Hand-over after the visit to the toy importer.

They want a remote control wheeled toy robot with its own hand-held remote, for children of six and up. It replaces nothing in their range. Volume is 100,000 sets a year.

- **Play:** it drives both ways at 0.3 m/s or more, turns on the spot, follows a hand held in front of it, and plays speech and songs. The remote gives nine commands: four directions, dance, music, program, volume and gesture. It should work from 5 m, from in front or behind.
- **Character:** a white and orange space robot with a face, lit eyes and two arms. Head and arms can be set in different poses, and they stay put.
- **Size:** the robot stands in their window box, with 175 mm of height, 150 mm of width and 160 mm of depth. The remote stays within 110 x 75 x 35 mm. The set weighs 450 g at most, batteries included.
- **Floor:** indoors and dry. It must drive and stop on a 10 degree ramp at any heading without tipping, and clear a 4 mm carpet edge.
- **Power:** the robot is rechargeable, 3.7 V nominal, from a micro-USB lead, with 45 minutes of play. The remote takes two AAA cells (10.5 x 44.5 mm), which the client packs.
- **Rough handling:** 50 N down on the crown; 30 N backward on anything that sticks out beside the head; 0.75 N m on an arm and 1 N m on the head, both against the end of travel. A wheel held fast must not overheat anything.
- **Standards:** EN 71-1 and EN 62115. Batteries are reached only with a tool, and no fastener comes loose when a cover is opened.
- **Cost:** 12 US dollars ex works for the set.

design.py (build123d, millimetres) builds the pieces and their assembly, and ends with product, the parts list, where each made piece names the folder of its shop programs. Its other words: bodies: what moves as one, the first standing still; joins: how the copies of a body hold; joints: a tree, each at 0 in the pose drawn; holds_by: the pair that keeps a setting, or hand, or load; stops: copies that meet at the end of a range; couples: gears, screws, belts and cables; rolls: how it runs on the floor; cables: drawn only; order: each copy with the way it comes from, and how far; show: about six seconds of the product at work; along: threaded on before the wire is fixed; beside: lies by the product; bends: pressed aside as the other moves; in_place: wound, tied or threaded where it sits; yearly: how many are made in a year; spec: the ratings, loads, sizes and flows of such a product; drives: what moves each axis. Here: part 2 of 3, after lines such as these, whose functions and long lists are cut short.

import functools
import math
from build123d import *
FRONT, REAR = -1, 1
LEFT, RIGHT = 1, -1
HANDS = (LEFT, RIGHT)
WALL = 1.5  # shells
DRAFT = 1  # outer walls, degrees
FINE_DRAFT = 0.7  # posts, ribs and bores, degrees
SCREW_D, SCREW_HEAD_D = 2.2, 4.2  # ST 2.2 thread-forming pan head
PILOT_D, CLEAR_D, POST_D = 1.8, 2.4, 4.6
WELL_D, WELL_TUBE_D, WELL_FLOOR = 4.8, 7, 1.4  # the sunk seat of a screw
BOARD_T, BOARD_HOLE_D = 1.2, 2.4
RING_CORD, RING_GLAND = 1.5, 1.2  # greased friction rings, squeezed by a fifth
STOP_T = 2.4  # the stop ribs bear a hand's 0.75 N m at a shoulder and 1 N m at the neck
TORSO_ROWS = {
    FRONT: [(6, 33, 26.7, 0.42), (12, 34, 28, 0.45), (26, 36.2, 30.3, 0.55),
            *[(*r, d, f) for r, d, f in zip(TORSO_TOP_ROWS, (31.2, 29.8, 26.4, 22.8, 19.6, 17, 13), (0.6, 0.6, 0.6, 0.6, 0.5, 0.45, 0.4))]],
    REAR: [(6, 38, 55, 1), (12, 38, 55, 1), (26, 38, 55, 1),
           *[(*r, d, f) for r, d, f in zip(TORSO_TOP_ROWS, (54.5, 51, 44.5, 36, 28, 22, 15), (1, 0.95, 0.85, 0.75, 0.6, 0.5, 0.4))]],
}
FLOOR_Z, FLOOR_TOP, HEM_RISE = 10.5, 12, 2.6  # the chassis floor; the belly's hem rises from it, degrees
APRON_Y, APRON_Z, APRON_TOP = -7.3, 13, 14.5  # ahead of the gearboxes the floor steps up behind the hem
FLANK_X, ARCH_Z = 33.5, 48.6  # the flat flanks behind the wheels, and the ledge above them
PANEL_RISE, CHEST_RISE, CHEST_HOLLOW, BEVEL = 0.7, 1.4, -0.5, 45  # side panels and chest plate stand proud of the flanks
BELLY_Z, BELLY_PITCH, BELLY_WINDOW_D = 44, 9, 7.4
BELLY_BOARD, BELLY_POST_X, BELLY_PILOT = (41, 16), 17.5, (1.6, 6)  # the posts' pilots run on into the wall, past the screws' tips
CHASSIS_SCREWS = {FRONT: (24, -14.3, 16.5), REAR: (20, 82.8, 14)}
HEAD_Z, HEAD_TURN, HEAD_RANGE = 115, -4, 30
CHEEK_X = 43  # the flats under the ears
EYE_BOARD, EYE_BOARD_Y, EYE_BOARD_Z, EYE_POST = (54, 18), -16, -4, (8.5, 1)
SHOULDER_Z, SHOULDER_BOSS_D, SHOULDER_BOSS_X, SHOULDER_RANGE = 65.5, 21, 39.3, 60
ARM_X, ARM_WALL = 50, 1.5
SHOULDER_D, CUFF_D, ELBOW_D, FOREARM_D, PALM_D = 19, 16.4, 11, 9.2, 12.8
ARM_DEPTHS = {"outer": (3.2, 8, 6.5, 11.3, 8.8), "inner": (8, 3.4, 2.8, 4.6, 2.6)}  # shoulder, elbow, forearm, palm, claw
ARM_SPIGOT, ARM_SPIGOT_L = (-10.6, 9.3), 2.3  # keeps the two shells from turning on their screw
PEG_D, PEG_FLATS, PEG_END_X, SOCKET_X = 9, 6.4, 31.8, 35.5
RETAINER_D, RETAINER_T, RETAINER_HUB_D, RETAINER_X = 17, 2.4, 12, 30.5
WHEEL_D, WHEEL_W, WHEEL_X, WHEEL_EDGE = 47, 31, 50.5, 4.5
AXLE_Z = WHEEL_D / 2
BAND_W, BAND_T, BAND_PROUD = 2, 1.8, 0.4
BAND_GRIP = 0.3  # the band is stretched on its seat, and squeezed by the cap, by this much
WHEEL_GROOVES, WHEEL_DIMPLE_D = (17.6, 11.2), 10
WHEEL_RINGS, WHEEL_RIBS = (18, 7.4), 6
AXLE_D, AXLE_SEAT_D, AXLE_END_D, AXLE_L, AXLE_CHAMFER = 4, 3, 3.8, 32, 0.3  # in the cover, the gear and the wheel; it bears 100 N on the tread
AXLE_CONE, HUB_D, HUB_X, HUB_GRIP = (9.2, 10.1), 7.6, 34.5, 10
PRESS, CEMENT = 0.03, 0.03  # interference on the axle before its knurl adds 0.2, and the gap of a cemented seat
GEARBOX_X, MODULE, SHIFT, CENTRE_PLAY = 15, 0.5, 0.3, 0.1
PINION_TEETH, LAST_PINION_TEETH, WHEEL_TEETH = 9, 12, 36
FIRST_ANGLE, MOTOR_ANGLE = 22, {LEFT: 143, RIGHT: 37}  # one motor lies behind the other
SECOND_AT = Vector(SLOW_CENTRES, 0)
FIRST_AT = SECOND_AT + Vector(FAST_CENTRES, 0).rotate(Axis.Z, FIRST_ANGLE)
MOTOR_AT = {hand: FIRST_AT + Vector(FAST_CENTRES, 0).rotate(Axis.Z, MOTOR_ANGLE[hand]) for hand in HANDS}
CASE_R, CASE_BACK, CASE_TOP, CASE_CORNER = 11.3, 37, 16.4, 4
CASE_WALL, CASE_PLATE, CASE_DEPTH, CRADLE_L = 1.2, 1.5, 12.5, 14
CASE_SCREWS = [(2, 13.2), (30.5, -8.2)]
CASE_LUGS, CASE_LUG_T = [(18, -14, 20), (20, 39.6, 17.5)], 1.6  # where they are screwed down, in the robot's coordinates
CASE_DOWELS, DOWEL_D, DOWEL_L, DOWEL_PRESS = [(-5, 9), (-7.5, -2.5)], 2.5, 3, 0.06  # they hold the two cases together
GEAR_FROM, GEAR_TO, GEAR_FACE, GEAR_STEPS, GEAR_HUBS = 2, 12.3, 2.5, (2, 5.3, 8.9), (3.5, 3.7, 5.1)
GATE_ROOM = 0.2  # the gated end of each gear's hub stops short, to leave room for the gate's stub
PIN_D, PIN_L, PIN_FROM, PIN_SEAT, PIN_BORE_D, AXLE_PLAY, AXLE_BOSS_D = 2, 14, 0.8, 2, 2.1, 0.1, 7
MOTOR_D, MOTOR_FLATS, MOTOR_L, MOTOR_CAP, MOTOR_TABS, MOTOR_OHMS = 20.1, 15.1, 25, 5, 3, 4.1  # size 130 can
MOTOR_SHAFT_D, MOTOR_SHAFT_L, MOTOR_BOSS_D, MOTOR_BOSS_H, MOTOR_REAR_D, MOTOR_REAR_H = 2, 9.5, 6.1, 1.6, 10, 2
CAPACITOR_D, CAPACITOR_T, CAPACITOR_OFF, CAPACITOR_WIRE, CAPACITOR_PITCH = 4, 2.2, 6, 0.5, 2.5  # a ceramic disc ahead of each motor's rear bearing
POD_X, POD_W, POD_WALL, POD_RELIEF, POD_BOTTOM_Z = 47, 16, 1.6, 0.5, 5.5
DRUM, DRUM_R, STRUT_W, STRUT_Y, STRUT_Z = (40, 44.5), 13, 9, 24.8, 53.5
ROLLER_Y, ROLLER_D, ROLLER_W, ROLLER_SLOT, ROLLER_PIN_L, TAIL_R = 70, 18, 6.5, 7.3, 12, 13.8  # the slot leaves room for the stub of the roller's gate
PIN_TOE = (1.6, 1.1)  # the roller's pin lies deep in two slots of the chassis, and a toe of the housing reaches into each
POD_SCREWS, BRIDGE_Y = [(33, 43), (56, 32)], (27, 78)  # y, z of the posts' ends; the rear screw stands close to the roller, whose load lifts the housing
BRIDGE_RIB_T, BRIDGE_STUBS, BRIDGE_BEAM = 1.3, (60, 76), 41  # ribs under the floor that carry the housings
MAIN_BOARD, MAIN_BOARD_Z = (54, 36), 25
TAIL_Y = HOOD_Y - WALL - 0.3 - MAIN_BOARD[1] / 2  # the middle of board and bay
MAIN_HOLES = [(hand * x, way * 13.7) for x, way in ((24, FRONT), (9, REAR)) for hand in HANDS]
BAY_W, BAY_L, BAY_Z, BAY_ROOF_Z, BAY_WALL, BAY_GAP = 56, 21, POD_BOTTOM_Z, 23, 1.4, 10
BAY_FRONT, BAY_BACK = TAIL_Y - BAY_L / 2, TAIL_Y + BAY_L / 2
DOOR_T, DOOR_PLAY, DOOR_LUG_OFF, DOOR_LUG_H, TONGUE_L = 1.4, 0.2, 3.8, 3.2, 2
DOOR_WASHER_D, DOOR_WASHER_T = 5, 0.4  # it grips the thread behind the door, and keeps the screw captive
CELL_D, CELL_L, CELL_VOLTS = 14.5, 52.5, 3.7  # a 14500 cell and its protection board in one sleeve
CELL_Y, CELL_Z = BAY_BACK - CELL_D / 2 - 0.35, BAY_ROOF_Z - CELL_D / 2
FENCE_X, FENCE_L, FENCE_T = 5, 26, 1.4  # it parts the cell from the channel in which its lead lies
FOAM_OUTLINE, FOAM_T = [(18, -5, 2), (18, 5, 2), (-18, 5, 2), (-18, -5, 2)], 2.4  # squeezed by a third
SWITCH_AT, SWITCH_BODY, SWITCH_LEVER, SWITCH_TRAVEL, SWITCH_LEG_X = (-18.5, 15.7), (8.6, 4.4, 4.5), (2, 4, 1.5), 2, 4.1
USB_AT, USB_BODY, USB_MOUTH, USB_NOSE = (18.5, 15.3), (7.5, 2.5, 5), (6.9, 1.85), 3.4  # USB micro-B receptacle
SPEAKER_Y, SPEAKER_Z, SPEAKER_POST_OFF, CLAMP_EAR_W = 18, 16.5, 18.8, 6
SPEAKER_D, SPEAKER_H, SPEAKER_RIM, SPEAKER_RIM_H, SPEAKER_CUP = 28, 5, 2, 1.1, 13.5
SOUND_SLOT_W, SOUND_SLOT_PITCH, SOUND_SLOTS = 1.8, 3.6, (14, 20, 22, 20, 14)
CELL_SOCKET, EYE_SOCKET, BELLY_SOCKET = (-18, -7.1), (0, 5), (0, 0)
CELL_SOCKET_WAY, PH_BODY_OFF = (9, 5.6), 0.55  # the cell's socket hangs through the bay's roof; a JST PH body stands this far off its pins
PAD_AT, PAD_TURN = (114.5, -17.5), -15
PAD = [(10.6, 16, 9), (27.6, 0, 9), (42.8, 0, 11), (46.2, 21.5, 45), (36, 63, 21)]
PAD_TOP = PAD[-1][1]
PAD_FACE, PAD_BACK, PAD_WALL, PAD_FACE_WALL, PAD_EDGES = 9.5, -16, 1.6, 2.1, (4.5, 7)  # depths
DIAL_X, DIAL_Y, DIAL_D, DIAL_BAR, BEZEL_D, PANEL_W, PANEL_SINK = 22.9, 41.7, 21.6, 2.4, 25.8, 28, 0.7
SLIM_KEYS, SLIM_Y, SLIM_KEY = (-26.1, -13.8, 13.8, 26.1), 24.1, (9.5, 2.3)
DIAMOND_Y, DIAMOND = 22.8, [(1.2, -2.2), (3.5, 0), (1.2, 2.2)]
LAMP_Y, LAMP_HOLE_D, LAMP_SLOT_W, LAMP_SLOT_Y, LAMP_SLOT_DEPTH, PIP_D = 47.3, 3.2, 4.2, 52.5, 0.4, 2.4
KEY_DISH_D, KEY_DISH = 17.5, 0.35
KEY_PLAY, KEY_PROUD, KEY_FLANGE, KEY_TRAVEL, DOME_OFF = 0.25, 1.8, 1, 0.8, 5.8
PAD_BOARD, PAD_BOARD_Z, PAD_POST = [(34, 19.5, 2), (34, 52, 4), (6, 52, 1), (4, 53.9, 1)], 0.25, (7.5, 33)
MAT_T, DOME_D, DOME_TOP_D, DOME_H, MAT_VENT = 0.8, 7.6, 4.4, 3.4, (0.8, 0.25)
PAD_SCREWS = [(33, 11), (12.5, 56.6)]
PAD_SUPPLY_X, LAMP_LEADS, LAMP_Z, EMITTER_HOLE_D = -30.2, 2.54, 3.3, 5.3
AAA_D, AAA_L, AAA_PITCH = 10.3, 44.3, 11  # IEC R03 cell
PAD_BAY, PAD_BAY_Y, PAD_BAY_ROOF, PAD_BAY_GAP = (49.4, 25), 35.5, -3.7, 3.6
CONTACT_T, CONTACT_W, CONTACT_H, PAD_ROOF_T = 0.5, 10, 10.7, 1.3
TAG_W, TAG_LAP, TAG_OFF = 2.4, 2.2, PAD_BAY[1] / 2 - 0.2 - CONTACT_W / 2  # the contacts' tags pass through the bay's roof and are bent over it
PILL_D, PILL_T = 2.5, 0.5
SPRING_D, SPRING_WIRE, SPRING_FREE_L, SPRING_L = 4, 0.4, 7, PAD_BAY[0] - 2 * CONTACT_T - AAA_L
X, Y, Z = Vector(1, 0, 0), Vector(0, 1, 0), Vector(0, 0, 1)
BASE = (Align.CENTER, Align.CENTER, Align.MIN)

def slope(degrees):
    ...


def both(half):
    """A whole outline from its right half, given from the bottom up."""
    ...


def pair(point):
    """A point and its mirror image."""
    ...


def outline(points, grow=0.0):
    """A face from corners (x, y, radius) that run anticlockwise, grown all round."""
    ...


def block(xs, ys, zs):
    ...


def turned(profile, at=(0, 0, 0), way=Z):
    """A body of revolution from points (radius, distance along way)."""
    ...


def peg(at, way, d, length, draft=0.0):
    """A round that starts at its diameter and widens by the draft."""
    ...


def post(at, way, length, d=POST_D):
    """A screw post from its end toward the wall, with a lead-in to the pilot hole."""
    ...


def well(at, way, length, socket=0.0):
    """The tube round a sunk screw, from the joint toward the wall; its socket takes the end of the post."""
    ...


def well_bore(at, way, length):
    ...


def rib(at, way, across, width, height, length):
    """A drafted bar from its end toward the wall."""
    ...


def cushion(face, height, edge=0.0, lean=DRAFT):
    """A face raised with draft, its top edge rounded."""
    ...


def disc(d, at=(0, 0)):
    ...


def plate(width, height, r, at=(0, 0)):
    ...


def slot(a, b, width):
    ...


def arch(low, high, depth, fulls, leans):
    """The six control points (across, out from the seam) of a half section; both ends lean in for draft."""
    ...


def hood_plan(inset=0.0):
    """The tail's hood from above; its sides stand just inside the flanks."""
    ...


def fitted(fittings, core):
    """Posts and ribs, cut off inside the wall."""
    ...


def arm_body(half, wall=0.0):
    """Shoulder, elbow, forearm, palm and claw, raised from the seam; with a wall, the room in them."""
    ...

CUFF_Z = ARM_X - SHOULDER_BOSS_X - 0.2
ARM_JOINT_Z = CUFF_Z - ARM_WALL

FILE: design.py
def make_arm_inner(hand):
    end, keyed, r, floor = ARM_X - PEG_END_X, ARM_X - SOCKET_X + 0.1, PEG_D / 2, ARM_DEPTHS["inner"][3] - ARM_WALL + 0.1
    with BuildPart() as arm:
        add(arm_body("inner"))
        add(Pos(0, 0, 4) * cushion(disc(CUFF_D), CUFF_Z - 4, 0.8))
        add(turned([(0, CUFF_Z - 1), (r + 0.03, CUFF_Z - 1), (r - 0.08, end - 0.4), (r - 0.45, end), (0, end)]))
        with Locations(*[(0, way * (PEG_FLATS / 2 + 2), keyed) for way in (1, -1)]):  # flats that turn the retainer
            Box(PEG_D + 1, 4, 5, align=BASE, mode=Mode.SUBTRACT)
        add([arm_body("inner", ARM_WALL), peg((0, 0, ARM_JOINT_Z), -Z, CUFF_D - 2 * ARM_WALL - 0.4, 4, DRAFT), peg((0, 0, 0), Z, CLEAR_D, end + 1)], mode=Mode.SUBTRACT)
        add(post((*ARM_SPIGOT, -ARM_SPIGOT_L), Z, ARM_SPIGOT_L + floor))
        if hand == LEFT:
            mirror(about=Plane.XY, mode=Mode.REPLACE)
    return arm.part


RETAINER_H = SOCKET_X - 0.2 - RETAINER_X


def make_shoulder_retainer():
    """A keyed hub and a disc; the ends of the disc's notch meet the torso's stop rib squarely."""
    notch = [Vector(r, way * (STOP_T / 2 + 0.05)).rotate(Axis.Z, way * SHOULDER_RANGE) for way, radii in ((-1, (3, RETAINER_D)), (1, (RETAINER_D, 3))) for r in radii]
    with BuildPart() as retainer:
        with BuildSketch(Plane.XY.offset(RETAINER_H)):
            Circle(RETAINER_D / 2)
            Polygon(*notch[:2], (RETAINER_D, 0), *notch[2:], align=None, mode=Mode.SUBTRACT)
        extrude(amount=-RETAINER_T)
        Cylinder(RETAINER_HUB_D / 2, RETAINER_H, align=BASE)
        with BuildSketch(Plane.XY.offset(PEG_END_X - RETAINER_X)):
            Circle(PEG_D / 2)
            Rectangle(PEG_D + 1, PEG_FLATS + 0.1, mode=Mode.INTERSECT)
        extrude(amount=RETAINER_H, mode=Mode.SUBTRACT)
        Cylinder(CLEAR_D / 2, 3 * RETAINER_H, mode=Mode.SUBTRACT)
    return retainer.part


# ---------------------------------------------------------------- wheels and gearing

TREAD_R, BAND_SEAT_R = WHEEL_D / 2 - BAND_PROUD, WHEEL_D / 2 - BAND_T
SPIGOT_R, SPIGOT_TAPER, WEB_Z = BAND_SEAT_R - 0.3, 2.5 * slope(FINE_DRAFT), -BAND_W / 2 - WALL


def make_wheel():
    """The inboard half: tread, web, hub, stiffening rings, and the spigot for band and cap. z runs outward from the band."""
    side, rim, hub_end = WHEEL_W / 2, TREAD_R - 0.3, HUB_X - WHEEL_X
    with BuildPart() as wheel:
        with BuildSketch(Plane.XZ):
            with BuildLine():
                Polyline((rim, 1.2 - side), (TREAD_R, -BAND_W / 2), (BAND_SEAT_R, -BAND_W / 2), (BAND_SEAT_R - 0.03, BAND_W / 2), (SPIGOT_R, BAND_W / 2), (SPIGOT_R - SPIGOT_TAPER, 3.5), (SPIGOT_R - 0.3, 4),
                         (SPIGOT_R - 1.2, 4), (SPIGOT_R - 1.3, -BAND_W / 2), (0, -BAND_W / 2), (0, WEB_Z), (TREAD_R - 1.7, WEB_Z), (rim - 1.2, -side), (rim - 1.1, -side))
                ThreePointArc((rim - 1.1, -side), (rim - 0.35, 0.35 - side), (rim, 1.2 - side))
            make_face()
        revolve(axis=Axis.Z)
        for r, end in zip(WHEEL_RINGS, (1.5 - side, 0.5 - side)):
            add(turned([(r - 0.45, end), (r + 0.45, end), (r + 0.62, WEB_Z), (r - 0.62, WEB_Z)]))
        add([Rot(0, 0, 360 * k / WHEEL_RIBS) * rib((sum(WHEEL_RINGS) / 2, 0, WEB_Z - 5), Z, X, WHEEL_RINGS[0] - WHEEL_RINGS[1], 1, 5.5) for k in range(WHEEL_RIBS)])
        bore, floor = (AXLE_END_D - PRESS) / 2, GEARBOX_X + AXLE_L - WHEEL_X
        add(turned([(bore + 0.7, hub_end), (HUB_D / 2, hub_end), (HUB_D / 2 + 0.2, WEB_Z), (0, WEB_Z), (0, floor), (bore, floor), (bore, floor - HUB_GRIP), (bore + 0.3, floor - HUB_GRIP - 0.6), (bore + 0.4, hub_end + 0.5)]))
    return wheel.part


def make_wheel_cap():
    side, rim, bore = WHEEL_W / 2, TREAD_R - 0.25, SPIGOT_R + CEMENT
    grooves = [p for r in WHEEL_GROOVES for p in ((r + 0.7, side), (r + 0.4, side - 0.7), (r - 0.4, side - 0.7), (r - 0.7, side))]
    dimple = WHEEL_DIMPLE_D / 2
    with BuildPart() as cap:
        with BuildSketch(Plane.XZ) as section:
            Polygon((bore + 0.15, BAND_W / 2), (TREAD_R, BAND_W / 2), (rim, side), *grooves, (dimple, side), (dimple - 0.5, side - 1.6), (1.6, side - 1.6), (1.3, side - 0.6), (0, side - 0.6),
                    (0, side - 3), (dimple + 0.6, side - 3), (dimple + 1.2, side - 1.7), (bore - 0.2, side - 1.7), (bore - SPIGOT_TAPER, 3.5), (bore, BAND_W / 2 + 0.4), align=None)
            fillet(section.vertices().sort_by_distance((rim, side, 0))[0], WHEEL_EDGE)
            fillet(section.vertices().sort_by_distance((bore - 0.2, side - 1.7, 0))[0], WHEEL_EDGE - WALL)
        revolve(axis=Axis.Z)
    return cap.part


def make_traction_band():
    with BuildPart() as band:
        Cylinder(WHEEL_D / 2, BAND_W + BAND_GRIP)
        chamfer(band.edges().filter_by(GeomType.CIRCLE), 0.35)
        Cylinder(BAND_SEAT_R - BAND_GRIP, BAND_W + BAND_GRIP, mode=Mode.SUBTRACT)
    return band.part


def axle_profile():
    r, seat, end, c, step = AXLE_D / 2, AXLE_SEAT_D / 2, AXLE_END_D / 2, AXLE_CHAMFER, AXLE_L - HUB_GRIP - 1
    return [(0, 0), (seat - c, 0), (seat, c), (seat, AXLE_CONE[0]), (r, AXLE_CONE[1]), (r, step - c), (end, step), (end, AXLE_L - c), (end - c, AXLE_L), (0, AXLE_L)]


def make_axle():
    """Thickest where the wheel's load bends it most, and with a shoulder for the output gear. Knurled there and in the wheel's hub;
    that end is a little thinner, so that its knurl passes the cover's bearing."""
    with BuildPart() as axle:
        with BuildSketch(Plane.XZ):
            Polygon(*axle_profile(), align=None)
        revolve(axis=Axis.Z)
    return axle.part


def teeth(count):
    """A 20 degree involute outline with a tooth on +x. Pinions are shifted out and wheels in, against undercut."""
    shift = SHIFT if count < WHEEL_TEETH else -SHIFT
    pitch, pressure = MODULE * count / 2, math.radians(20)
    base, root, tip = pitch * math.cos(pressure), pitch + MODULE * (shift - 1.25), pitch + MODULE * (shift + (0.9 if shift > 0 else 1))
    involute = lambda angle: math.tan(angle) - angle
    half = lambda r: (math.pi / 2 + 2 * shift * math.tan(pressure)) / count + involute(pressure) - involute(math.acos(min(base / r, 1)))
    at = lambda r, angle: (r * math.cos(angle), r * math.sin(angle))
    flank, edges = (base, (base + tip) / 2, tip), []
    for k in range(count):
        mid, step = 2 * math.pi * k / count, 2 * math.pi / count
        edges += [Edge.make_line(at(root, mid - half(base)), at(base, mid - half(base))), Edge.make_three_point_arc(*[at(r, mid - half(r)) for r in flank]),
                  Edge.make_line(at(tip, mid - half(tip)), at(tip, mid + half(tip))), Edge.make_three_point_arc(*[at(r, mid + half(r)) for r in flank[::-1]]),
                  Edge.make_line(at(base, mid + half(base)), at(root, mid + half(base))), Edge.make_line(at(root, mid + half(base)), at(root, mid + step - half(base)))]
    return Face(Wire(edges))


def gear_bore(d, start, end):
    return turned([(0, start), (d / 2 + 0.15, start), (d / 2, start + 0.3), (d / 2, end - 0.3), (d / 2 + 0.15, end), (0, end)])


def pin_seat(at, way, depth):
    r = PIN_D / 2 + 0.02
    return turned([(0, 0), (r + 0.2, 0), (r, 0.3), (r, depth), (0, depth)], at, way)


def make_pinion():
    with BuildPart() as pinion:
        extrude(Pos(0, 0, GEAR_FROM - 0.1) * teeth(PINION_TEETH), GEAR_FACE)
        add(gear_bore(MOTOR_SHAFT_D - 0.06, GEAR_FROM - 0.1, GEAR_FROM + GEAR_FACE - 0.1), mode=Mode.SUBTRACT)
    return pinion.part


def make_gear(stage):
    """Stage 0 and 1 are wheel and pinion in one, free on a pin; stage 2 is pressed on the axle."""
    low, high = (GEAR_FROM, GEAR_TO - GATE_ROOM) if stage < 2 else (GEAR_FROM + GATE_ROOM, GEAR_TO)
    start, hub_d, hub_from = GEAR_STEPS[stage], GEAR_HUBS[stage], PIN_FROM + PIN_SEAT + 0.2 if stage < 2 else low
    bore_d, pinion, pinion_to = [(PIN_BORE_D, PINION_TEETH, GEAR_STEPS[1] + GEAR_FACE + 0.5), (PIN_BORE_D, LAST_PINION_TEETH, high), (AXLE_SEAT_D - PRESS, 0, 0)][stage]
    with BuildPart() as gear:
        extrude(Pos(0, 0, start) * teeth(WHEEL_TEETH), GEAR_FACE)
        add([turned([(4, z), (7, z), (6.8, z + way * 0.5), (4.2, z + way * 0.5)]) for z, way in ((start, 1), (start + GEAR_FACE, -1))], mode=Mode.SUBTRACT)
        if pinion:
            extrude(Pos(0, 0, start + GEAR_FACE) * teeth(pinion), pinion_to - start - GEAR_FACE)
        add(turned([(0, low), (hub_d / 2 - 0.07, low), (hub_d / 2, start + GEAR_FACE / 2), (hub_d / 2 - 0.09 * (stage == 0), high), (0, high)]))
        if pinion:
            add(peg((0, 0, hub_from), -Z, 4.8, 1.5, 5), mode=Mode.SUBTRACT)  # room for the pin's seat
        else:  # a thrust collar, bored for the axle's shoulder
            add(peg((0, 0, GEAR_TO), -Z, AXLE_BOSS_D - 0.5, GEAR_TO - start - GEAR_FACE, DRAFT))
            add(turned([(0, AXLE_CONE[0]), (AXLE_SEAT_D / 2, AXLE_CONE[0]), (AXLE_D / 2 + 0.02, AXLE_CONE[1]), (AXLE_D / 2 + 0.06, GEAR_TO), (0, GEAR_TO)]), mode=Mode.SUBTRACT)
        add(gear_bore(bore_d, hub_from, high), mode=Mode.SUBTRACT)
    return gear.part


def case_outline(grow=0.0):
    return outline([(-CASE_R, -CASE_R, CASE_R), (CASE_BACK, -CASE_R, CASE_CORNER), (CASE_BACK, CASE_TOP, CASE_CORNER), (-CASE_R, CASE_TOP, CASE_R)], grow)


def motor_outline(grow=0.0, at=(0, 0)):
    with BuildSketch() as sketch:
        with Locations(at):
            Circle(MOTOR_D / 2 + grow)
            Rectangle(MOTOR_FLATS + 2 * grow, 2 * MOTOR_D, mode=Mode.INTERSECT)
    return sketch.face()


def make_gear_case(hand):
    motor, other = MOTOR_AT[hand], MOTOR_AT[-hand]
    r, pin, meet, lean = DOWEL_D / 2, (DOWEL_D + DOWEL_PRESS) / 2, -GEARBOX_X, GEARBOX_X * slope(FINE_DRAFT)
    dowel = [(0, 0), (r + 0.55 + lean, 0), (r + 0.55, meet), (pin, meet), (pin, meet - DOWEL_L + 0.4), (pin - 0.3, meet - DOWEL_L), (0, meet - DOWEL_L)]
    socket = [(r - lean, 0), (r + 1.1 + lean, 0), (r + 1.1, meet), (r + 0.3, meet), (r, meet + 0.3), (r, meet + DOWEL_L)]
    with BuildPart() as cradle:
        add(cushion(motor_outline(1.4, motor), CRADLE_L, lean=FINE_DRAFT))
        add(Pos(0, 0, CRADLE_L) * cushion(motor_outline(0.2, motor), CRADLE_L, lean=FINE_DRAFT).mirror(Plane.XY), mode=Mode.SUBTRACT)
    with BuildPart() as case:
        add(cushion(case_outline(), CASE_DEPTH, lean=FINE_DRAFT))
        extrude(motor_outline(1.4, motor), CASE_PLATE)
        add(Pos(0, 0, CASE_DEPTH) * cushion(case_outline(-CASE_WALL), CASE_DEPTH - CASE_PLATE, lean=FINE_DRAFT).mirror(Plane.XY), mode=Mode.SUBTRACT)
        add(cradle.part.mirror(Plane.XY))
        add(turned([(1.3, 0.5), (2.6, 0.5), (2.5, MOTOR_L + MOTOR_REAR_H - 2 * GEARBOX_X), (1.4, MOTOR_L + MOTOR_REAR_H - 2 * GEARBOX_X)], other))  # holds the other motor in its cradle
        add([turned(dowel if hand == LEFT else socket, at) for at in CASE_DOWELS])
        add([post((*at, CASE_DEPTH), -Z, CASE_DEPTH - 1) for at in CASE_SCREWS])
        add([peg(FIRST_AT, Z, 4.4, PIN_FROM + PIN_SEAT), peg(SECOND_AT, Z, 3.7, PIN_FROM + PIN_SEAT), peg((0, 0), Z, 5.2, GEAR_FROM - 0.2)])  # pin seats and thrust pad
        for x, y, z in CASE_LUGS:  # slotted lugs
            level, reach = z + CASE_LUG_T / 2 - AXLE_Z, x - GEARBOX_X + 3
            add(rib((y - math.copysign(0.4, y), level, reach), -Z, X, 6.8, CASE_LUG_T - 0.1, reach))
            add(Solid.extrude(Plane.XZ.offset(-level - 2) * slot((y, x - GEARBOX_X), (y, reach + 2), CLEAR_D), -Y * 4), mode=Mode.SUBTRACT)
        add([pin_seat(at + Z * (PIN_FROM + PIN_SEAT), -Z, PIN_SEAT) for at in (FIRST_AT, SECOND_AT)], mode=Mode.SUBTRACT)
        add([gear_bore(AXLE_SEAT_D + AXLE_PLAY, 0, GEAR_FROM - 0.2), Pos(motor) * gear_bore(MOTOR_BOSS_D + 0.1, 0, CASE_PLATE)], mode=Mode.SUBTRACT)
        if hand == RIGHT:
            mirror(about=Plane.XY, mode=Mode.REPLACE)
    return case.part


def make_gear_cover(hand):
    boss_end, seat = HUB_X - GEARBOX_X - 0.3, PIN_FROM + PIN_L + 0.1 - CASE_DEPTH
    with BuildPart() as cover:
        extrude(Pos(0, 0, CASE_DEPTH) * case_outline(-0.1), CASE_PLATE)
        add(peg((0, 0, boss_end), -Z, AXLE_BOSS_D - 0.05, boss_end - CASE_DEPTH - 1, FINE_DRAFT))
        add([peg(at + Z * CASE_DEPTH, Z, 4.6, seat + 0.9, -DRAFT) for at in (FIRST_AT, SECOND_AT)])
        add([gear_bore(AXLE_D + AXLE_PLAY, CASE_DEPTH, boss_end), *[pin_seat(at + Z * CASE_DEPTH, Z, seat) for at in (FIRST_AT, SECOND_AT)]], mode=Mode.SUBTRACT)
        add([peg((*at, CASE_DEPTH), Z, CLEAR_D, CASE_PLATE) for at in CASE_SCREWS], mode=Mode.SUBTRACT)
        if hand == RIGHT:
            mirror(about=Plane.XY, mode=Mode.REPLACE)
    return cover.part


# ---------------------------------------------------------------- chassis and track housings

def pod_profile(inset=0.0):
    """Drum, sloping back and tail, seen from the side (y, z); it runs on below the seam."""
    (y, z), drum, tail = DRUM, DRUM_R - inset, TAIL_R - inset
    gap = Vector(ROLLER_Y - y, FLOOR_TOP - z)
    lean = Vector(1, 0).rotate(Axis.Z, math.degrees(math.atan2(gap.Y, gap.X) + math.acos((drum - tail) / gap.length)))
    front, back = Vector(-1, 0).rotate(Axis.Z, -FINE_DRAFT), Vector(1, 0).rotate(Axis.Z, 2)
    top, low = Vector(y, z), Vector(ROLLER_Y, FLOOR_TOP)
    with BuildSketch() as sketch:
        with BuildLine():
            ThreePointArc(top + front * drum, top + Y * drum, top + lean * drum)
            Line(top + lean * drum, low + lean * tail)
            ThreePointArc(low + lean * tail, low + (lean + back).normalized() * tail, low + back * tail)
            Polyline(low + back * tail, (ROLLER_Y + tail + 0.1, FLOOR_TOP - 3), (y - drum - 0.4, FLOOR_TOP - 3), top + front * drum)
        make_face()
    return sketch.face()


def pod_body(inset=0.0):
    half, edge = POD_W / 2 - inset, 2.6 - inset
    with BuildPart() as body:
        extrude(Plane.YZ * pod_profile(inset), POD_W, both=True)
        add(Solid.extrude(Plane.XZ * outline(both([(half + 3 * slope(FINE_DRAFT), FLOOR_TOP - 3), (half - 50 * slope(FINE_DRAFT), FLOOR_TOP + 50)])), Y * 90), mode=Mode.INTERSECT)
        fillet([e for face in (body.faces().sort_by(Axis.X)[k] for k in (0, -1)) for e in face.edges() if e.center().Z > FLOOR_TOP + 1], edge)
        add(rib((0, STRUT_Y + 4 + inset / 2 + 0.4, STRUT_Z - inset), -Z, X, STRUT_W - 2 * inset, 8 - inset, STRUT_Z - inset - FLOOR_TOP + 3))
    return body.part


def make_track_housing():
    """A dummy track: both sides are sunk between belt and wheels, so that it serves left and right."""
    with BuildSketch() as relief:
        add(pod_profile(3))
        with Locations((ROLLER_Y, FLOOR_TOP - 5)):
            Rectangle(100, 15, mode=Mode.SUBTRACT)
        with Locations(DRUM):
            Circle(DRUM_R - 5, mode=Mode.SUBTRACT)
            Circle(3)
        with Locations((DRUM[0] - 2, 25), (ROLLER_Y - 6, 22)):
            Circle(5, mode=Mode.SUBTRACT)
            Circle(2)
    lean = Location((POD_W / 2 - POD_RELIEF, 0, FLOOR_TOP), (0, -FINE_DRAFT, 0)) * Pos(0, 0, -FLOOR_TOP) * Plane.YZ.location
    panels = [Solid.extrude(lean * face, X * 2) for face in relief.faces()]
    pin_top = (ROLLER_D + PIN_D) / 2
    with BuildPart() as housing:
        add(pod_body())
        add(pod_body(POD_WALL), mode=Mode.SUBTRACT)
        add(panels + [panel.mirror(Plane.YZ) for panel in panels], mode=Mode.SUBTRACT)
        add(fitted([post((0, *at), Z, 25) for at in POD_SCREWS]
                   + [rib((hand * (ROLLER_SLOT / 2 + 2.05), ROLLER_Y, FLOOR_TOP), Z, X, 3, 1.2, 30) for hand in HANDS], pod_body(1.2)))  # ribs that bear on the roller's pin
        add(block((-20, 20), (0, 90), (0, FLOOR_TOP)), mode=Mode.SUBTRACT)
        add([rib((hand * (ROLLER_SLOT / 2 + 1.4), ROLLER_Y, pin_top), Z, X, *PIN_TOE, FLOOR_TOP - pin_top) for hand in HANDS])  # their toes
    return housing.part


def make_roller():
    r, half = ROLLER_D / 2, ROLLER_W / 2
    with BuildPart() as roller:
        with BuildSketch(Plane.XZ):
            with BuildLine():
                Polyline((r - 0.7, half - 0.3), (r - 1.8, half - 0.3), (r - 2, 0.8), (2.4, 0.8), (2.3, half), (PIN_BORE_D / 2 + 0.2, half), (PIN_BORE_D / 2, half - 0.3), (PIN_BORE_D / 2, 0))
                mirror(about=Plane.XZ)
                ThreePointArc((r - 0.7, half - 0.3), (r, 0), (r - 0.7, 0.3 - half))
            make_face()
        revolve(axis=Axis.Z)
    return roller.part


def floor_half(side, grow, flank):
    (_, half, depth, full), lean = TORSO_ROWS[side][1], slope(DRAFT)
    points = [(x, side * out) for x, out in arch(-half - grow, half + grow, depth + grow, (full, full), (lean, lean))]
    with BuildSketch() as sketch:
        with BuildLine():
            Bezier(*points)
            Line(points[-1], points[0])
        make_face()
        Polygon(*both([(flank, 0), (flank - 60 * lean, side * 60)]), align=None, mode=Mode.INTERSECT)
    return sketch.face()


def tub(x, inset=0.0):
    """The lower part of a track housing; with an inset, the room in it."""
    length, height = ROLLER_Y + TAIL_R - STRUT_Y, FLOOR_TOP - POD_BOTTOM_Z
    face = plate(POD_W - 2 * inset, length - 2 * inset, 2.6 - inset, (x, STRUT_Y + length / 2))
    return Pos(0, 0, FLOOR_TOP) * cushion(face, height - inset, 2.2 - inset).mirror(Plane.XY)


def door_recess(at, way, grow=0.0):
    """The pocket for a battery door's screw lug; at lies on the outer face, on the screw's axis."""
    return Pos(at) * cushion(slot((0, 0), Vector(way) * (DOOR_LUG_OFF + 1 - grow), WELL_TUBE_D + 2 * DOOR_PLAY + 2 * grow), DOOR_LUG_H + DOOR_WASHER_T + grow)


def door_post(at, way):
    """The post that takes the door's screw, tied to the bay's wall, which lies that way."""
    top, length = Vector(at) + Z * (DOOR_LUG_H + 6.2), 5.5
    return [post(top, -Z, length), rib(top + way * (POST_D / 2 - 0.1) - Z * 0.2, -Z, way, 1.4, 3.2, length - 0.2)]


def bay_outline(grow=0.0):
    return plate(BAY_W + 2 * grow, BAY_L + 2 * grow, 0.5 + grow, (0, TAIL_Y))


def cell_bay(grow=0.0):
    return Pos(0, 0, BAY_Z) * cushion(bay_outline(grow), BAY_ROOF_Z - BAY_Z + grow, lean=FINE_DRAFT)


def bay_ways():
    """The gap in the bay's back wall for the door's tongue, and the hole in its roof for the cell's socket."""
    return [rib((0, BAY_BACK + 0.3, BAY_Z + DOOR_T + 0.1), Z, X, BAY_GAP, 3.4, MAIN_BOARD_Z - BAY_Z),
            rib((CELL_SOCKET[0], TAIL_Y + CELL_SOCKET[1] - PH_BODY_OFF, BAY_ROOF_Z - 0.5), Z, X, *CELL_SOCKET_WAY, 2 * BAY_WALL)]


def speaker_seat():
    """A ring that lifts the speaker off the floor, four nibs round its rim, and the clamp's posts."""
    rim, drop, at = SPEAKER_D / 2, SPEAKER_Z - FLOOR_TOP + 0.3, Pos(0, SPEAKER_Y, SPEAKER_Z)
    return [at * turned([(rim - 1.2, 0), (rim + 0.3, 0), (rim + 0.4, -drop), (rim - 1.3, -drop)]),
            *[at * Rot(0, 0, 45 + 90 * k) * rib((rim + 0.75, 0, SPEAKER_RIM_H - 0.2), -Z, X, 1.2, 3, drop + SPEAKER_RIM_H - 0.2) for k in range(4)],
            *[at * post((0, way * SPEAKER_POST_OFF, SPEAKER_RIM_H), -Z, drop + SPEAKER_RIM_H) for way in (FRONT, REAR)]]


DOOR_SCREW = Vector(0, BAY_FRONT - DOOR_LUG_OFF, BAY_Z)
CHASSIS_WELLS = [(at, -Z) for side in (FRONT, REAR) for at in pair(CHASSIS_SCREWS[side])]
POD_WELLS = [((hand * POD_X, *at), -Z) for hand in HANDS for at in POD_SCREWS]


def make_chassis():
    front, floor = floor_half(FRONT, -WALL - 0.3, FLANK_X - WALL - 0.2), FLOOR_TOP - FLOOR_Z
    with BuildPart() as chassis:
        extrude(Pos(0, 0, FLOOR_Z) * front, APRON_TOP - FLOOR_Z, dir=Z)
        add(block((-40, 40), (APRON_Y, 5), (FLOOR_TOP, APRON_TOP)), mode=Mode.SUBTRACT)
        add(block((-40, 40), (-40, APRON_Y - floor), (FLOOR_Z, APRON_Z)), mode=Mode.SUBTRACT)
        with BuildSketch(Plane.XY.offset(FLOOR_Z)):
            add([floor_half(REAR, -0.2, FLANK_X - 0.2), hood_plan(0.2)])
            with Locations((0, sum(BRIDGE_Y) / 2)):
                Rectangle(2 * POD_X - POD_W + 2, BRIDGE_Y[1] - BRIDGE_Y[0])
        extrude(amount=floor)
        foot, end, root = POD_BOTTOM_Z + 0.5, POD_X - POD_W / 2 + 2.2, BAY_W / 2 + 0.8
        add(rib((0, BRIDGE_BEAM, foot), Z, X, 2 * end, BRIDGE_RIB_T, FLOOR_Z - foot + 0.5))
        add([rib((hand * (root + end) / 2, y, foot), Z, X, end - root, BRIDGE_RIB_T, FLOOR_Z - foot + 0.5) for hand in HANDS for y in BRIDGE_STUBS])
        # tubs with seats for the rollers' pins
        add([tub(hand * POD_X) for hand in HANDS])
        add([tub(hand * POD_X, POD_WALL - 0.2) for hand in HANDS], mode=Mode.SUBTRACT)
        add([rib((hand * POD_X + way * (ROLLER_SLOT / 2 + 1.7), ROLLER_Y, FLOOR_TOP), -Z, X, 3.2, PIN_D + 3, FLOOR_TOP - POD_BOTTOM_Z - 1.2) for hand in HANDS for way in (1, -1)])
        for hand in HANDS:
            add(Solid.extrude(Plane.YZ.offset(hand * POD_X - ROLLER_PIN_L / 2 - 0.2) * slot((ROLLER_Y, ROLLER_D / 2), (ROLLER_Y, ROLLER_D), PIN_D + 0.05), X * (ROLLER_PIN_L + 0.4)), mode=Mode.SUBTRACT)
            add(Solid.extrude(Pos(0, 0, POD_BOTTOM_Z - 1) * plate(ROLLER_SLOT, ROLLER_D + 1, 0.5, (hand * POD_X, ROLLER_Y)), Z * 3), mode=Mode.SUBTRACT)
        # cell bay, which hangs as low as the tubs, and the door's seat
        skirts = [bay_outline(BAY_WALL + 0.1), slot((0, DOOR_SCREW.Y), (0, BAY_FRONT), WELL_TUBE_D + 2 * DOOR_PLAY + 2 * BAY_WALL), plate(BAY_GAP + 2 * BAY_WALL, 2 * (TONGUE_L + BAY_WALL), 1, (0, BAY_BACK))]
        add([cell_bay(BAY_WALL), *[Pos(0, 0, FLOOR_TOP) * cushion(face, FLOOR_TOP - BAY_Z, lean=FINE_DRAFT).mirror(Plane.XY) for face in skirts]])
        add([cell_bay(), door_recess(DOOR_SCREW, Y), *bay_ways()], mode=Mode.SUBTRACT)
        add(door_post(DOOR_SCREW, Y))
        add(peg(DOOR_SCREW, Z, PILOT_D, BAY_ROOF_Z - BAY_Z), mode=Mode.SUBTRACT)
        add([rib((hand * (BAY_W / 2 - 0.4), CELL_Y, BAY_Z + DOOR_T), Z, X, 1.6, 1.2, BAY_ROOF_Z - BAY_Z - 1) for hand in HANDS])  # door ledges, which also centre the cell
        add(rib((FENCE_X, CELL_Y - (CELL_D + FENCE_T) / 2 - 0.2, CELL_Z - 2), Z, X, FENCE_L, FENCE_T, CELL_D / 2 + 2.5))
        # speaker seat and sound slots
        add(speaker_seat())
        with BuildSketch(Plane.XY.offset(FLOOR_Z)):
            for k, length in enumerate(SOUND_SLOTS):
                with Locations((0, SPEAKER_Y + (k - 2) * SOUND_SLOT_PITCH)):
                    SlotOverall(length, SOUND_SLOT_W)
        extrude(amount=floor, mode=Mode.SUBTRACT)
        # posts, screw wells, and the tabs under the axle bosses
        add([post(at, -Z, lug[2] - foot + 0.3) for lug, foot in zip(CASE_LUGS, (APRON_TOP, FLOOR_TOP)) for at in pair(lug)])
        add([post((x, TAIL_Y + y, MAIN_BOARD_Z), -Z, MAIN_BOARD_Z - FLOOR_TOP + 0.3) for x, y in MAIN_HOLES])
        add([well(at, way, CHASSIS_SCREWS[REAR][2] - FLOOR_TOP + 0.5) for at, way in CHASSIS_WELLS] + [well(at, way, at[2] - POD_BOTTOM_Z - 1, socket=1) for at, way in POD_WELLS])
        add([well_bore(at, way, 40) for at, way in CHASSIS_WELLS + POD_WELLS], mode=Mode.SUBTRACT)
        tab_top = AXLE_Z - AXLE_BOSS_D / 2 - 0.1
        add([rib((hand * (FLANK_X - 1.1), 0, tab_top), -Z, X, 1.3, AXLE_BOSS_D - 0.1, tab_top - FLOOR_Z) for hand in HANDS])
    return chassis.part


def battery_door(width, length, tongue):
    """A door along y with a tongue at -y and a sunk screw lug at +y; its outer face lies on z = 0."""
    screw, end = (0, length / 2 + DOOR_LUG_OFF, DOOR_LUG_H), DOOR_PLAY - length / 2
    with BuildPart() as door:
        with BuildSketch():
            RectangleRounded(width - 2 * DOOR_PLAY, length - 2 * DOOR_PLAY, 0.6)
            add(slot((0, length / 2 - 1), screw[:2], WELL_TUBE_D - 0.2))
        extrude(amount=DOOR_T)
        add(peg(screw, -Z, WELL_TUBE_D - 0.3, DOOR_LUG_H - 1))
        add(well_bore(screw, -Z, 4), mode=Mode.SUBTRACT)
        with BuildSketch(Plane.YZ):
            Polygon((end, DOOR_T), (end + 1.6, DOOR_T), (end + 1.2, DOOR_T + 1.5), (end - TONGUE_L, DOOR_T + 1.5), (end - TONGUE_L, DOOR_T + 0.65), (end - TONGUE_L + 0.6, DOOR_T + 0.35), (end, DOOR_T + 0.35), align=None)
        extrude(amount=tongue / 2 - 0.3, both=True)
    return door.part


def make_cell_door():
    return battery_door(BAY_W, BAY_L, BAY_GAP)


def make_foam_pad():
    with BuildPart() as pad:
        extrude(outline(FOAM_OUTLINE), FOAM_T)
    return pad.part


# ---------------------------------------------------------------- gamepad

PAD_INNER = PAD_FACE - PAD_FACE_WALL

MAT_Z = PAD_BOARD_Z + BOARD_T
PILL_Z = MAT_Z + KEY_TRAVEL
PAD_WELLS = [((x, y, 0), -Z) for point in PAD_SCREWS for x, y in pair(point)]
PAD_DOOR_SCREW = Vector(PAD_BAY[0] / 2 + DOOR_LUG_OFF, PAD_BAY_Y, PAD_BACK)
AAA_Z = PAD_BAY_ROOF - AAA_D / 2 - 0.1
EMITTER_Y = PAD_BOARD[-1][1] + 0.1
DIRECTION_KEYS = [Location((x, DIAL_Y, 0), (0, 0, angle)) for x, angle in ((-DIAL_X, 0), (-DIAL_X, 180), (DIAL_X, 90), (DIAL_X, -90))]
DOMES = [tuple((place * Pos(0, DOME_OFF)).position)[:2] for place in DIRECTION_KEYS] + [(x, SLIM_Y) for x in SLIM_KEYS] + [(0, DIAMOND_Y + 1)]


def pad_body(side, inset=0.0):
    """The front (side 1) or rear half of the gamepad; with an inset, the room in it."""
    depth, edge = (PAD_FACE, PAD_EDGES[0]) if side > 0 else (-PAD_BACK, PAD_EDGES[1])
    body = cushion(outline(both(PAD), -inset), depth - inset * (PAD_FACE_WALL / PAD_WALL if side > 0 else 1), edge - inset)
    return body if side > 0 else body.mirror(Plane.XY)


def half_round(grow=0.0):
    with BuildSketch() as sketch:
        Circle(DIAL_D / 2 + grow)
        split(bisect_by=Plane((0, DIAL_BAR / 2 - grow, 0), z_dir=Y))
        fillet(sketch.vertices(), max(0.8 + grow, 0.3))
    return sketch.face()


def slim_outline(grow=0.0):
    return plate(SLIM_KEY[0] + 2 * grow, SLIM_KEY[1] + 2 * grow, 0.5 + grow)


def diamond_outline(grow=0.0):
    return outline([(*p, 0.6) for p in both(DIAMOND)], grow)


def emitter_hole():
    return peg((0, PAD_TOP - 4, 0), Y, EMITTER_HOLE_D, 6)


def pad_lip(outer, inner, height):
    with BuildPart() as lip:
        extrude(outline(both(PAD), -outer), -height)
        extrude(outline(both(PAD), -inner), -height, mode=Mode.SUBTRACT)
    return lip.part


def make_pad_front():
    with BuildPart() as front:
        add(pad_body(1))
        add(pad_body(1, PAD_WALL), mode=Mode.SUBTRACT)
        add(pad_lip(0.9, PAD_WALL, 1))
        # the sunk panel, its two bezels, and the lamp's slot with its pip
        add(Pos(0, 0, PAD_FACE) * cushion(slot(*pair((DIAL_X, DIAL_Y)), PANEL_W), PANEL_SINK, lean=BEVEL).mirror(Plane.XY), mode=Mode.SUBTRACT)
        add([Pos(0, 0, PAD_FACE - PANEL_SINK) * cushion(disc(BEZEL_D, at), PANEL_SINK, lean=BEVEL) for at in pair((DIAL_X, DIAL_Y))])
        add(Pos(0, 0, PAD_FACE - PANEL_SINK) * cushion(slot((0, LAMP_Y), (0, LAMP_SLOT_Y), LAMP_SLOT_W), LAMP_SLOT_DEPTH, lean=BEVEL).mirror(Plane.XY), mode=Mode.SUBTRACT)
        add(peg((0, LAMP_SLOT_Y, PAD_FACE - PANEL_SINK - LAMP_SLOT_DEPTH), Z, PIP_D, LAMP_SLOT_DEPTH, -BEVEL))
        with BuildSketch(Plane.XY.offset(PAD_INNER - 1)):
            add([place * half_round() for place in DIRECTION_KEYS] + [Pos(x, SLIM_Y) * slim_outline(KEY_PLAY) for x in SLIM_KEYS] + [Pos(0, DIAMOND_Y) * diamond_outline(KEY_PLAY), disc(LAMP_HOLE_D, (0, LAMP_Y))])
        extrude(amount=4, mode=Mode.SUBTRACT)
        add([post(at, Z, PAD_INNER + 0.4) for at, _ in PAD_WELLS] + [post((x, y, MAT_Z), Z, PAD_INNER - MAT_Z + 0.4) for x, y in pair(PAD_POST)])
        add(emitter_hole(), mode=Mode.SUBTRACT)
    return front.part


def pad_bay(grow=0.0):
    return Pos(0, 0, PAD_BACK) * cushion(plate(PAD_BAY[0] + 2 * grow + 0.3, PAD_BAY[1] + 2 * grow + 0.3, 0.5 + grow, (0, PAD_BAY_Y)), PAD_BAY_ROOF - PAD_BACK + grow, lean=FINE_DRAFT)


def pad_tongue_way():
    return rib((-PAD_BAY[0] / 2 - 0.3, PAD_BAY_Y, PAD_BACK + WALL), Z, Y, PAD_BAY_GAP, 3.4, 14)


CELL_ROWS = [PAD_BAY_Y - AAA_PITCH / 2, PAD_BAY_Y + AAA_PITCH / 2]


def make_pad_rear():
    end = PAD_BAY[0] / 2
    with BuildPart() as rear:
        add(pad_body(-1))
        add(pad_body(-1, WALL), mode=Mode.SUBTRACT)
        add(pad_lip(0.8, PAD_WALL + 1, 1.2), mode=Mode.SUBTRACT)
        add([pad_bay(PAD_ROOF_T) & block((-40, 40), (0, 60), (PAD_BACK + 1, 0)), door_recess(PAD_DOOR_SCREW, -X, BAY_WALL) & block((0, 40), (0, 60), (PAD_BACK + 1, 0))])
        add([pad_bay(), door_recess(PAD_DOOR_SCREW, -X)], mode=Mode.SUBTRACT)
        add(door_post(PAD_DOOR_SCREW, -X))
        add(peg(PAD_DOOR_SCREW, Z, PILOT_D, DOOR_LUG_H + 2), mode=Mode.SUBTRACT)
        add(pad_tongue_way(), mode=Mode.SUBTRACT)
        with Locations(*[(way * (end - CONTACT_T), PAD_BAY_Y + up * TAG_OFF, PAD_BAY_ROOF - 1) for way in (1, -1) for up in (1, -1)]):  # slots for the contacts' tags
            Box(2 * CONTACT_T, TAG_W + 0.2, PAD_ROOF_T + 2, align=BASE, mode=Mode.SUBTRACT)
        add([rib((way * (end - 1.6), PAD_BAY_Y + up * (PAD_BAY[1] / 2 - 0.6), PAD_BACK + DOOR_T), Z, X, 1, 2, PAD_BAY_ROOF - PAD_BACK - 1) for way in (1, -1) for up in (1, -1)])  # door ledges, behind which the contacts slide in
        add([rib((hand * DIAL_X * 0.8, PAD_BAY_Y, PAD_BOARD_Z), -Z, X, 1.2, 16, PAD_BOARD_Z - PAD_BAY_ROOF - 0.8) for hand in HANDS])  # board supports
        add(fitted([well(at, way, 20, socket=1) for at, way in PAD_WELLS], pad_body(-1, PAD_WALL / 2).fuse(block((-50, 50), (-5, 70), (-1, 5)))))
        add([well_bore(at, way, 20) for at, way in PAD_WELLS] + [emitter_hole()], mode=Mode.SUBTRACT)
    return rear.part


def make_pad_door():
    return battery_door(PAD_BAY[1], PAD_BAY[0], PAD_BAY_GAP)


def key(shape, plunger, hollow=None):
    """A key cap with a flange behind the face and a plunger on its dome; shape(grow) gives its outline."""
    flange_z, dome_top, root = PAD_INNER - KEY_FLANGE, MAT_Z + DOME_H, PAD_FACE + KEY_PROUD - 1 if hollow else PAD_INNER - 0.5
    with BuildPart() as part:
        extrude(Pos(0, 0, flange_z) * shape(0.9), KEY_FLANGE)
        add(Pos(0, 0, PAD_INNER) * cushion(shape(0), PAD_FACE_WALL + KEY_PROUD, 0.4 if not hollow else 0.7))
        if hollow:
            add(Pos(0, 0, flange_z) * cushion(hollow, KEY_FLANGE + PAD_FACE_WALL + KEY_PROUD - 1.3), mode=Mode.SUBTRACT)
        add(turned([(0.6, dome_top), (1.6, dome_top), (1.65, root), (0.6, root)], (*plunger, 0)))
    return part.part


def make_direction_key():
    """The two keys of a pair share one shallow dish."""
    r = (KEY_DISH_D ** 2 / 4 + KEY_DISH ** 2) / (2 * KEY_DISH)
    with BuildPart() as part:
        add(key(lambda grow: half_round(grow - KEY_PLAY), (0, DOME_OFF), half_round(-KEY_PLAY - 1.2)))
        with Locations((0, 0, PAD_FACE + KEY_PROUD - KEY_DISH + r)):
            Sphere(r, mode=Mode.SUBTRACT)
    return part.part


def make_slim_key():
    return key(slim_outline, (0, 0))


def make_diamond_key():
    return key(diamond_outline, (0, DOMES[-1][1] - DIAMOND_Y))


def dome_profile(inset):
    """A dome's outside (inset 0), or the room under its skirt."""
    foot, top = DOME_D / 2 - inset, DOME_TOP_D / 2 - inset
    return [(0, -inset), (foot, -inset), (foot, MAT_T - inset / 2), (top, DOME_H - 1 - inset / 2)] + ([(top - 0.1, DOME_H), (0, DOME_H)] if not inset else [(0, DOME_H - 1 - inset / 2)])


def make_key_mat():
    """Each dome's plunger is moulded onto a conductive pill."""
    with BuildPart() as mat:
        with BuildSketch(Plane.XY.offset(MAT_Z)):
            add(outline(both([PAD_BOARD[0], PAD_BOARD[1]]), -0.2))
            with Locations(*pair(PAD_POST), (0, LAMP_Y)):
                Circle(POST_D / 2 + 0.05, mode=Mode.SUBTRACT)
        extrude(amount=MAT_T)
        add([turned(dome_profile(0), (*at, MAT_Z)) for at in DOMES])
        add([turned(dome_profile(0.7), (*at, MAT_Z)) for at in DOMES], mode=Mode.SUBTRACT)
        with Locations(*[(0, y, MAT_Z) for y in (SLIM_Y, DIAL_Y - DOME_OFF, DIAL_Y, DIAL_Y + DOME_OFF)]):  # grooves that let the air out of the domes
            Box(2 * PAD_BOARD[0][0], *MAT_VENT, align=BASE, mode=Mode.SUBTRACT)
        add([peg((*at, PILL_Z + PILL_T), Z, PILL_D + 0.2, DOME_H - KEY_TRAVEL - PILL_T - 0.5, 5) for at in DOMES])
    return mat.part


def make_contact_pill():
    with BuildPart() as pill:
        Cylinder(PILL_D / 2, PILL_T, align=BASE)
    return pill.part


TAG_RISE = PAD_ROOF_T - CONTACT_T  # where the bend begins; its inner radius is the strip's thickness
TAG_L = TAG_RISE + math.pi / 2 * 1.5 * CONTACT_T + TAG_LAP


def tag_places(bridge):
    return (TAG_OFF, -TAG_OFF) if bridge else (0,)


def contact_outline(bridge):
    """Flat, with x across the cells and y toward the bay's roof."""
    half, w = tag_places(bridge)[0] + CONTACT_W / 2, TAG_W / 2
    tags = [corner for x in tag_places(bridge) for corner in ((x + w, 0, 0.25), (x + w, TAG_L, 0.5), (x - w, TAG_L, 0.5), (x - w, 0, 0.25))]
    return [(half, -CONTACT_H, 0.8), (half, 0, 0.5), *tags, (-half, 0, 0.5), (-half, -CONTACT_H, 0.8)]


def make_contact(bridge, bent=True):
    """z points into the bay. Once fitted, the tags are bent that way over the roof, so that the contact stays when the cells are out."""
    t, w = CONTACT_T, TAG_W / 2
    with BuildPart() as contact:
        extrude(outline(contact_outline(bridge)), t)
        if bent:
            split(bisect_by=Plane.XZ.offset(-TAG_RISE), keep=Keep.TOP)
            revolve(contact.faces().group_by(Axis.Y)[-1], Axis((0, TAG_RISE, 2 * t), X), 90)
            for x in tag_places(bridge):
                extrude(Plane.XZ.offset(-PAD_ROOF_T) * outline([(x - w, 2 * t), (x + w, 2 * t), (x + w, 2 * t + TAG_LAP, 0.5), (x - w, 2 * t + TAG_LAP, 0.5)]), t, dir=Y)
    return contact.part


def make_contact_spring():
    with BuildPart() as spring:
        Cylinder(SPRING_D / 2, SPRING_L, align=BASE)
        Cylinder(SPRING_D / 2 - SPRING_WIRE, SPRING_L, align=BASE, mode=Mode.SUBTRACT)
    return spring.part


# ---------------------------------------------------------------- bare circuit boards

def board(face, screws, others=()):
    with BuildPart() as part:
        with BuildSketch():
            add(face)
            add([disc(BOARD_HOLE_D, at) for at in screws] + [disc(d, at) for at, d in others], mode=Mode.SUBTRACT)
        extrude(amount=BOARD_T)
    return part.part


BOARD_CORNER = 2
EYE_HOLES = pair((EYE_POST[0], EYE_POST[1] - EYE_BOARD_Z))
BELLY_HOLES = pair((BELLY_POST_X, 0))
SWITCH_HOLES = [((SWITCH_AT[0] + k * SWITCH_TRAVEL, SWITCH_AT[1]), 0.9) for k in (-1, 0, 1)] + [((SWITCH_AT[0] + k * SWITCH_LEG_X, SWITCH_AT[1]), 1.5) for k in (-1, 1)]
LAMP_HOLES = [(at, 0.9) for at in pair((LAMP_LEADS / 2, LAMP_Y))]
BEAM_HOLES = [((x + way * LAMP_LEADS / 2, y), 0.9) for x, y in pair((BELLY_PITCH, 0)) for way in (1, -1)]


def make_main_board():
    return board(plate(*MAIN_BOARD, BOARD_CORNER), MAIN_HOLES, SWITCH_HOLES)


def make_eye_board():
    return board(plate(*EYE_BOARD, BOARD_CORNER), EYE_HOLES)


def make_belly_board():
    return board(plate(*BELLY_BOARD, BOARD_CORNER), BELLY_HOLES, BEAM_HOLES)


def make_pad_board():
    return board(outline(both(PAD_BOARD)), pair(PAD_POST), LAMP_HOLES)


# ---------------------------------------------------------------- bought parts

def make_screw(length, washer=0.0):
    r, head = SCREW_D / 2, SCREW_HEAD_D / 2
    flange = [(washer / 2, 0), (washer / 2, 0.5), (head, 0.5)] if washer else [(head, 0)]
    with BuildPart() as screw:
        add(turned([(0, -length), (0.2, -length), (r, 1.76 - length), (r, 0), *flange, (head, 1.06), (1.4, 1.83), (0, 1.83)]))
        with Locations((0, 0, 1.83)):  # cross recess
            Box(2, 0.5, 1.6, mode=Mode.SUBTRACT)
            Box(0.5, 2, 1.6, mode=Mode.SUBTRACT)
    return screw.part


def make_door_washer():
    with BuildPart() as washer:
        Cylinder(DOOR_WASHER_D / 2, DOOR_WASHER_T, align=BASE)
        Cylinder(SCREW_D / 2, DOOR_WASHER_T, align=BASE, mode=Mode.SUBTRACT)
    return washer.part


def make_pin(length):
    with BuildPart() as pin:
        Cylinder(PIN_D / 2, length, align=BASE)
        chamfer(pin.edges().filter_by(GeomType.CIRCLE), 0.2)
    return pin.part


def make_ring(bore):
    with BuildPart() as ring:
        Torus((bore + RING_CORD) / 2, RING_CORD / 2)
    return ring.part


MOTOR_TAB_Y = 6.6


def make_motor():
    with BuildPart() as motor:
        extrude(motor_outline(), MOTOR_CAP - MOTOR_L)
        fillet(motor.faces().sort_by(Axis.Z)[-1].edges(), 0.9)
        extrude(Pos(0, 0, MOTOR_CAP - MOTOR_L) * motor_outline(-0.5), -MOTOR_CAP)  # plastic end cap
        Cylinder(MOTOR_BOSS_D / 2, MOTOR_BOSS_H, align=BASE)
        Cylinder(MOTOR_SHAFT_D / 2 + 0.02, 2 * MOTOR_BOSS_H + 2, mode=Mode.SUBTRACT)
        add(peg((0, 0, -MOTOR_L), -Z, MOTOR_REAR_D, MOTOR_REAR_H))  # rear bearing
        with Locations(*[(0, way * MOTOR_TAB_Y, -MOTOR_L - MOTOR_TABS) for way in (1, -1)]):  # terminals
            Box(2, 0.4, MOTOR_TABS, align=BASE)
    return motor.part


def make_motor_shaft():
    with BuildPart() as shaft:
        add(peg((0, 0, MOTOR_SHAFT_L), -Z, MOTOR_SHAFT_D, MOTOR_SHAFT_L + MOTOR_BOSS_H + 0.9))
        chamfer(shaft.edges().group_by(Axis.Z)[-1], 0.2)
    return shaft.part


def make_motor_capacitor():
    """It lies behind the motor's end cap, and its leads are spread to the two terminals."""
    level, tab = 0.4 - MOTOR_L - MOTOR_TABS, MOTOR_TAB_Y - 0.2 - CAPACITOR_WIRE / 2
    with BuildPart() as capacitor:
        with Locations((-CAPACITOR_OFF, 0, level + 0.4 - CAPACITOR_T)):
            Cylinder(CAPACITOR_D / 2, CAPACITOR_T, align=BASE)
        fillet(capacitor.edges().group_by(Axis.Z)[0], 0.8)
        for way in (1, -1):
            with BuildLine() as lead:
                FilletPolyline((-CAPACITOR_OFF, way * CAPACITOR_PITCH / 2, level), (-3.5, way * CAPACITOR_PITCH / 2, level), (-2.5, way * tab, level), (1, way * tab, level), radius=0.6)
            with BuildSketch(Plane(lead.line @ 0, z_dir=X)):
                Circle(CAPACITOR_WIRE / 2)
            sweep(path=lead.line)
    return capacitor.part


SPEAKER_TAG = (8.9, 1.35, -3.9)


def make_speaker():
    r, cone = SPEAKER_D / 2, SPEAKER_D / 2 - SPEAKER_RIM
    with BuildPart() as speaker:
        add(turned([(0, -SPEAKER_H), (SPEAKER_CUP / 2, -SPEAKER_H), (SPEAKER_CUP / 2, -3.1), (cone - 0.6, -3.1), (cone - 0.3, -SPEAKER_RIM_H), (r, -SPEAKER_RIM_H), (r, 0), (cone, 0),
                    (cone, -0.4), (5, -1.8), (2.5, -0.9), (0, -0.6)]))
        with Locations(*[(SPEAKER_TAG[0], way * SPEAKER_TAG[1], SPEAKER_TAG[2]) for way in (1, -1)]):  # solder tags
            Cylinder(1, 0.9, align=BASE)
    return speaker.part


def make_lithium_cell():
    """The protection board lies under the sleeve at the upper end, where the lead leaves sideways."""
    with BuildPart() as cell:
        Cylinder(CELL_D / 2, CELL_L)
        fillet(cell.edges().filter_by(GeomType.CIRCLE), 0.8)
    return cell.part


def make_switch():
    """It stands on the board, with its lever toward +y."""
    length, width, height = SWITCH_BODY
    with BuildPart() as switch:
        Box(length, width, height, align=BASE)
        with Locations((0, width / 2, height / 2)):
            Box(SWITCH_LEVER[0] + SWITCH_TRAVEL + 0.2, 2, SWITCH_LEVER[2] + 0.2, mode=Mode.SUBTRACT)
        with Locations(*[(k * SWITCH_TRAVEL, 0, -3.2) for k in (-1, 0, 1)]):
            Box(0.6, 0.4, 4, align=BASE)
        with Locations(*[(k * SWITCH_LEG_X, 0, -3) for k in (-1, 1)]):
            Box(0.3, 1.1, 4, align=BASE)
    return switch.part


def make_switch_lever():
    with BuildPart() as lever:
        with Locations((-SWITCH_TRAVEL / 2, (SWITCH_BODY[1] + SWITCH_LEVER[1] - 0.95) / 2, SWITCH_BODY[2] / 2)):
            Box(SWITCH_LEVER[0], SWITCH_LEVER[1] + 0.95, SWITCH_LEVER[2])
    return lever.part


def make_usb_socket():
    mouth = Plane((0, USB_NOSE, USB_BODY[1] / 2), x_dir=X, z_dir=-Y)
    with BuildPart() as socket:
        extrude(mouth * plate(*USB_BODY[:2], 0.6), USB_BODY[2])
        extrude(mouth * plate(*USB_MOUTH, 0.4), 3.8, mode=Mode.SUBTRACT)
        with Locations(mouth.location * Pos(0, 0.3, 0.8)):  # contact tongue
            Box(5, 0.6, USB_BODY[2] - 1.8, align=BASE)
    return socket.part


def make_led(d, top):
    r = d / 2
    with BuildPart() as led:
        Cylinder(r + 0.4, 1, align=BASE)
        Cylinder(r, top, align=BASE)
        fillet(led.edges().group_by(Axis.Z)[-1], r - 0.05)
        with Locations(*pair((LAMP_LEADS / 2, 0, -4))):
            Box(0.5, 0.5, 4, align=BASE)
    return led.part


def make_aaa_cell():
    with BuildPart() as cell:
        Cylinder(AAA_D / 2, AAA_L - 1.2, align=BASE)
        chamfer(cell.edges().filter_by(GeomType.CIRCLE), 0.4)
        Cylinder(1.85, AAA_L, align=BASE)
    return cell.part


# ---------------------------------------------------------------- where things stand

def facing(at, way, x_dir=None):
    return Plane(at, x_dir=x_dir, z_dir=way).location


def sideways(hand, x, z):
    """For a piece made left and right: its x runs backward and its y up."""
    return facing((hand * x, 0, z), X, Y)


def outward(hand, x, z, at=(0, 0), angle=0):
    """For a piece that serves both sides: its z points outward."""
    at = Vector(at)
    return facing((hand * x, at.X, z + at.Y), X * hand, Y) * Rot(0, 0, hand * angle)


def sunk(place, wells):
    """Screws on the floors of their wells."""
    return [place * facing(Vector(at) + way * WELL_FLOOR, way) for at, way in wells]


def over(place, holes, height=BOARD_T, way=Z):
    return [place * facing((*at, height), way) for at in holes]


def meshing(angle, count, toward, other):
    """The angle of a gear that meshes with one at that angle, lying in that direction from it."""
    return toward + 180 + (180 - (angle - toward) * count) / other


SECOND_PHASE = meshing(0, WHEEL_TEETH, 0, LAST_PINION_TEETH)
FIRST_PHASE = meshing(SECOND_PHASE, WHEEL_TEETH, FIRST_ANGLE, PINION_TEETH)
MOTOR_PHASE = {hand: meshing(FIRST_PHASE, WHEEL_TEETH, MOTOR_ANGLE[hand], PINION_TEETH) for hand in HANDS}

HERE = Location()
HEAD = Location((0, 0, HEAD_Z), (0, 0, HEAD_TURN))
GAMEPAD = Location((*PAD_AT, 0), (0, 0, PAD_TURN)) * Plane.XZ.location
EAR = {hand: HEAD * sideways(hand, CHEEK_X + 0.05, 0) for hand in HANDS}
ARM = {hand: sideways(hand, ARM_X, SHOULDER_Z) for hand in HANDS}
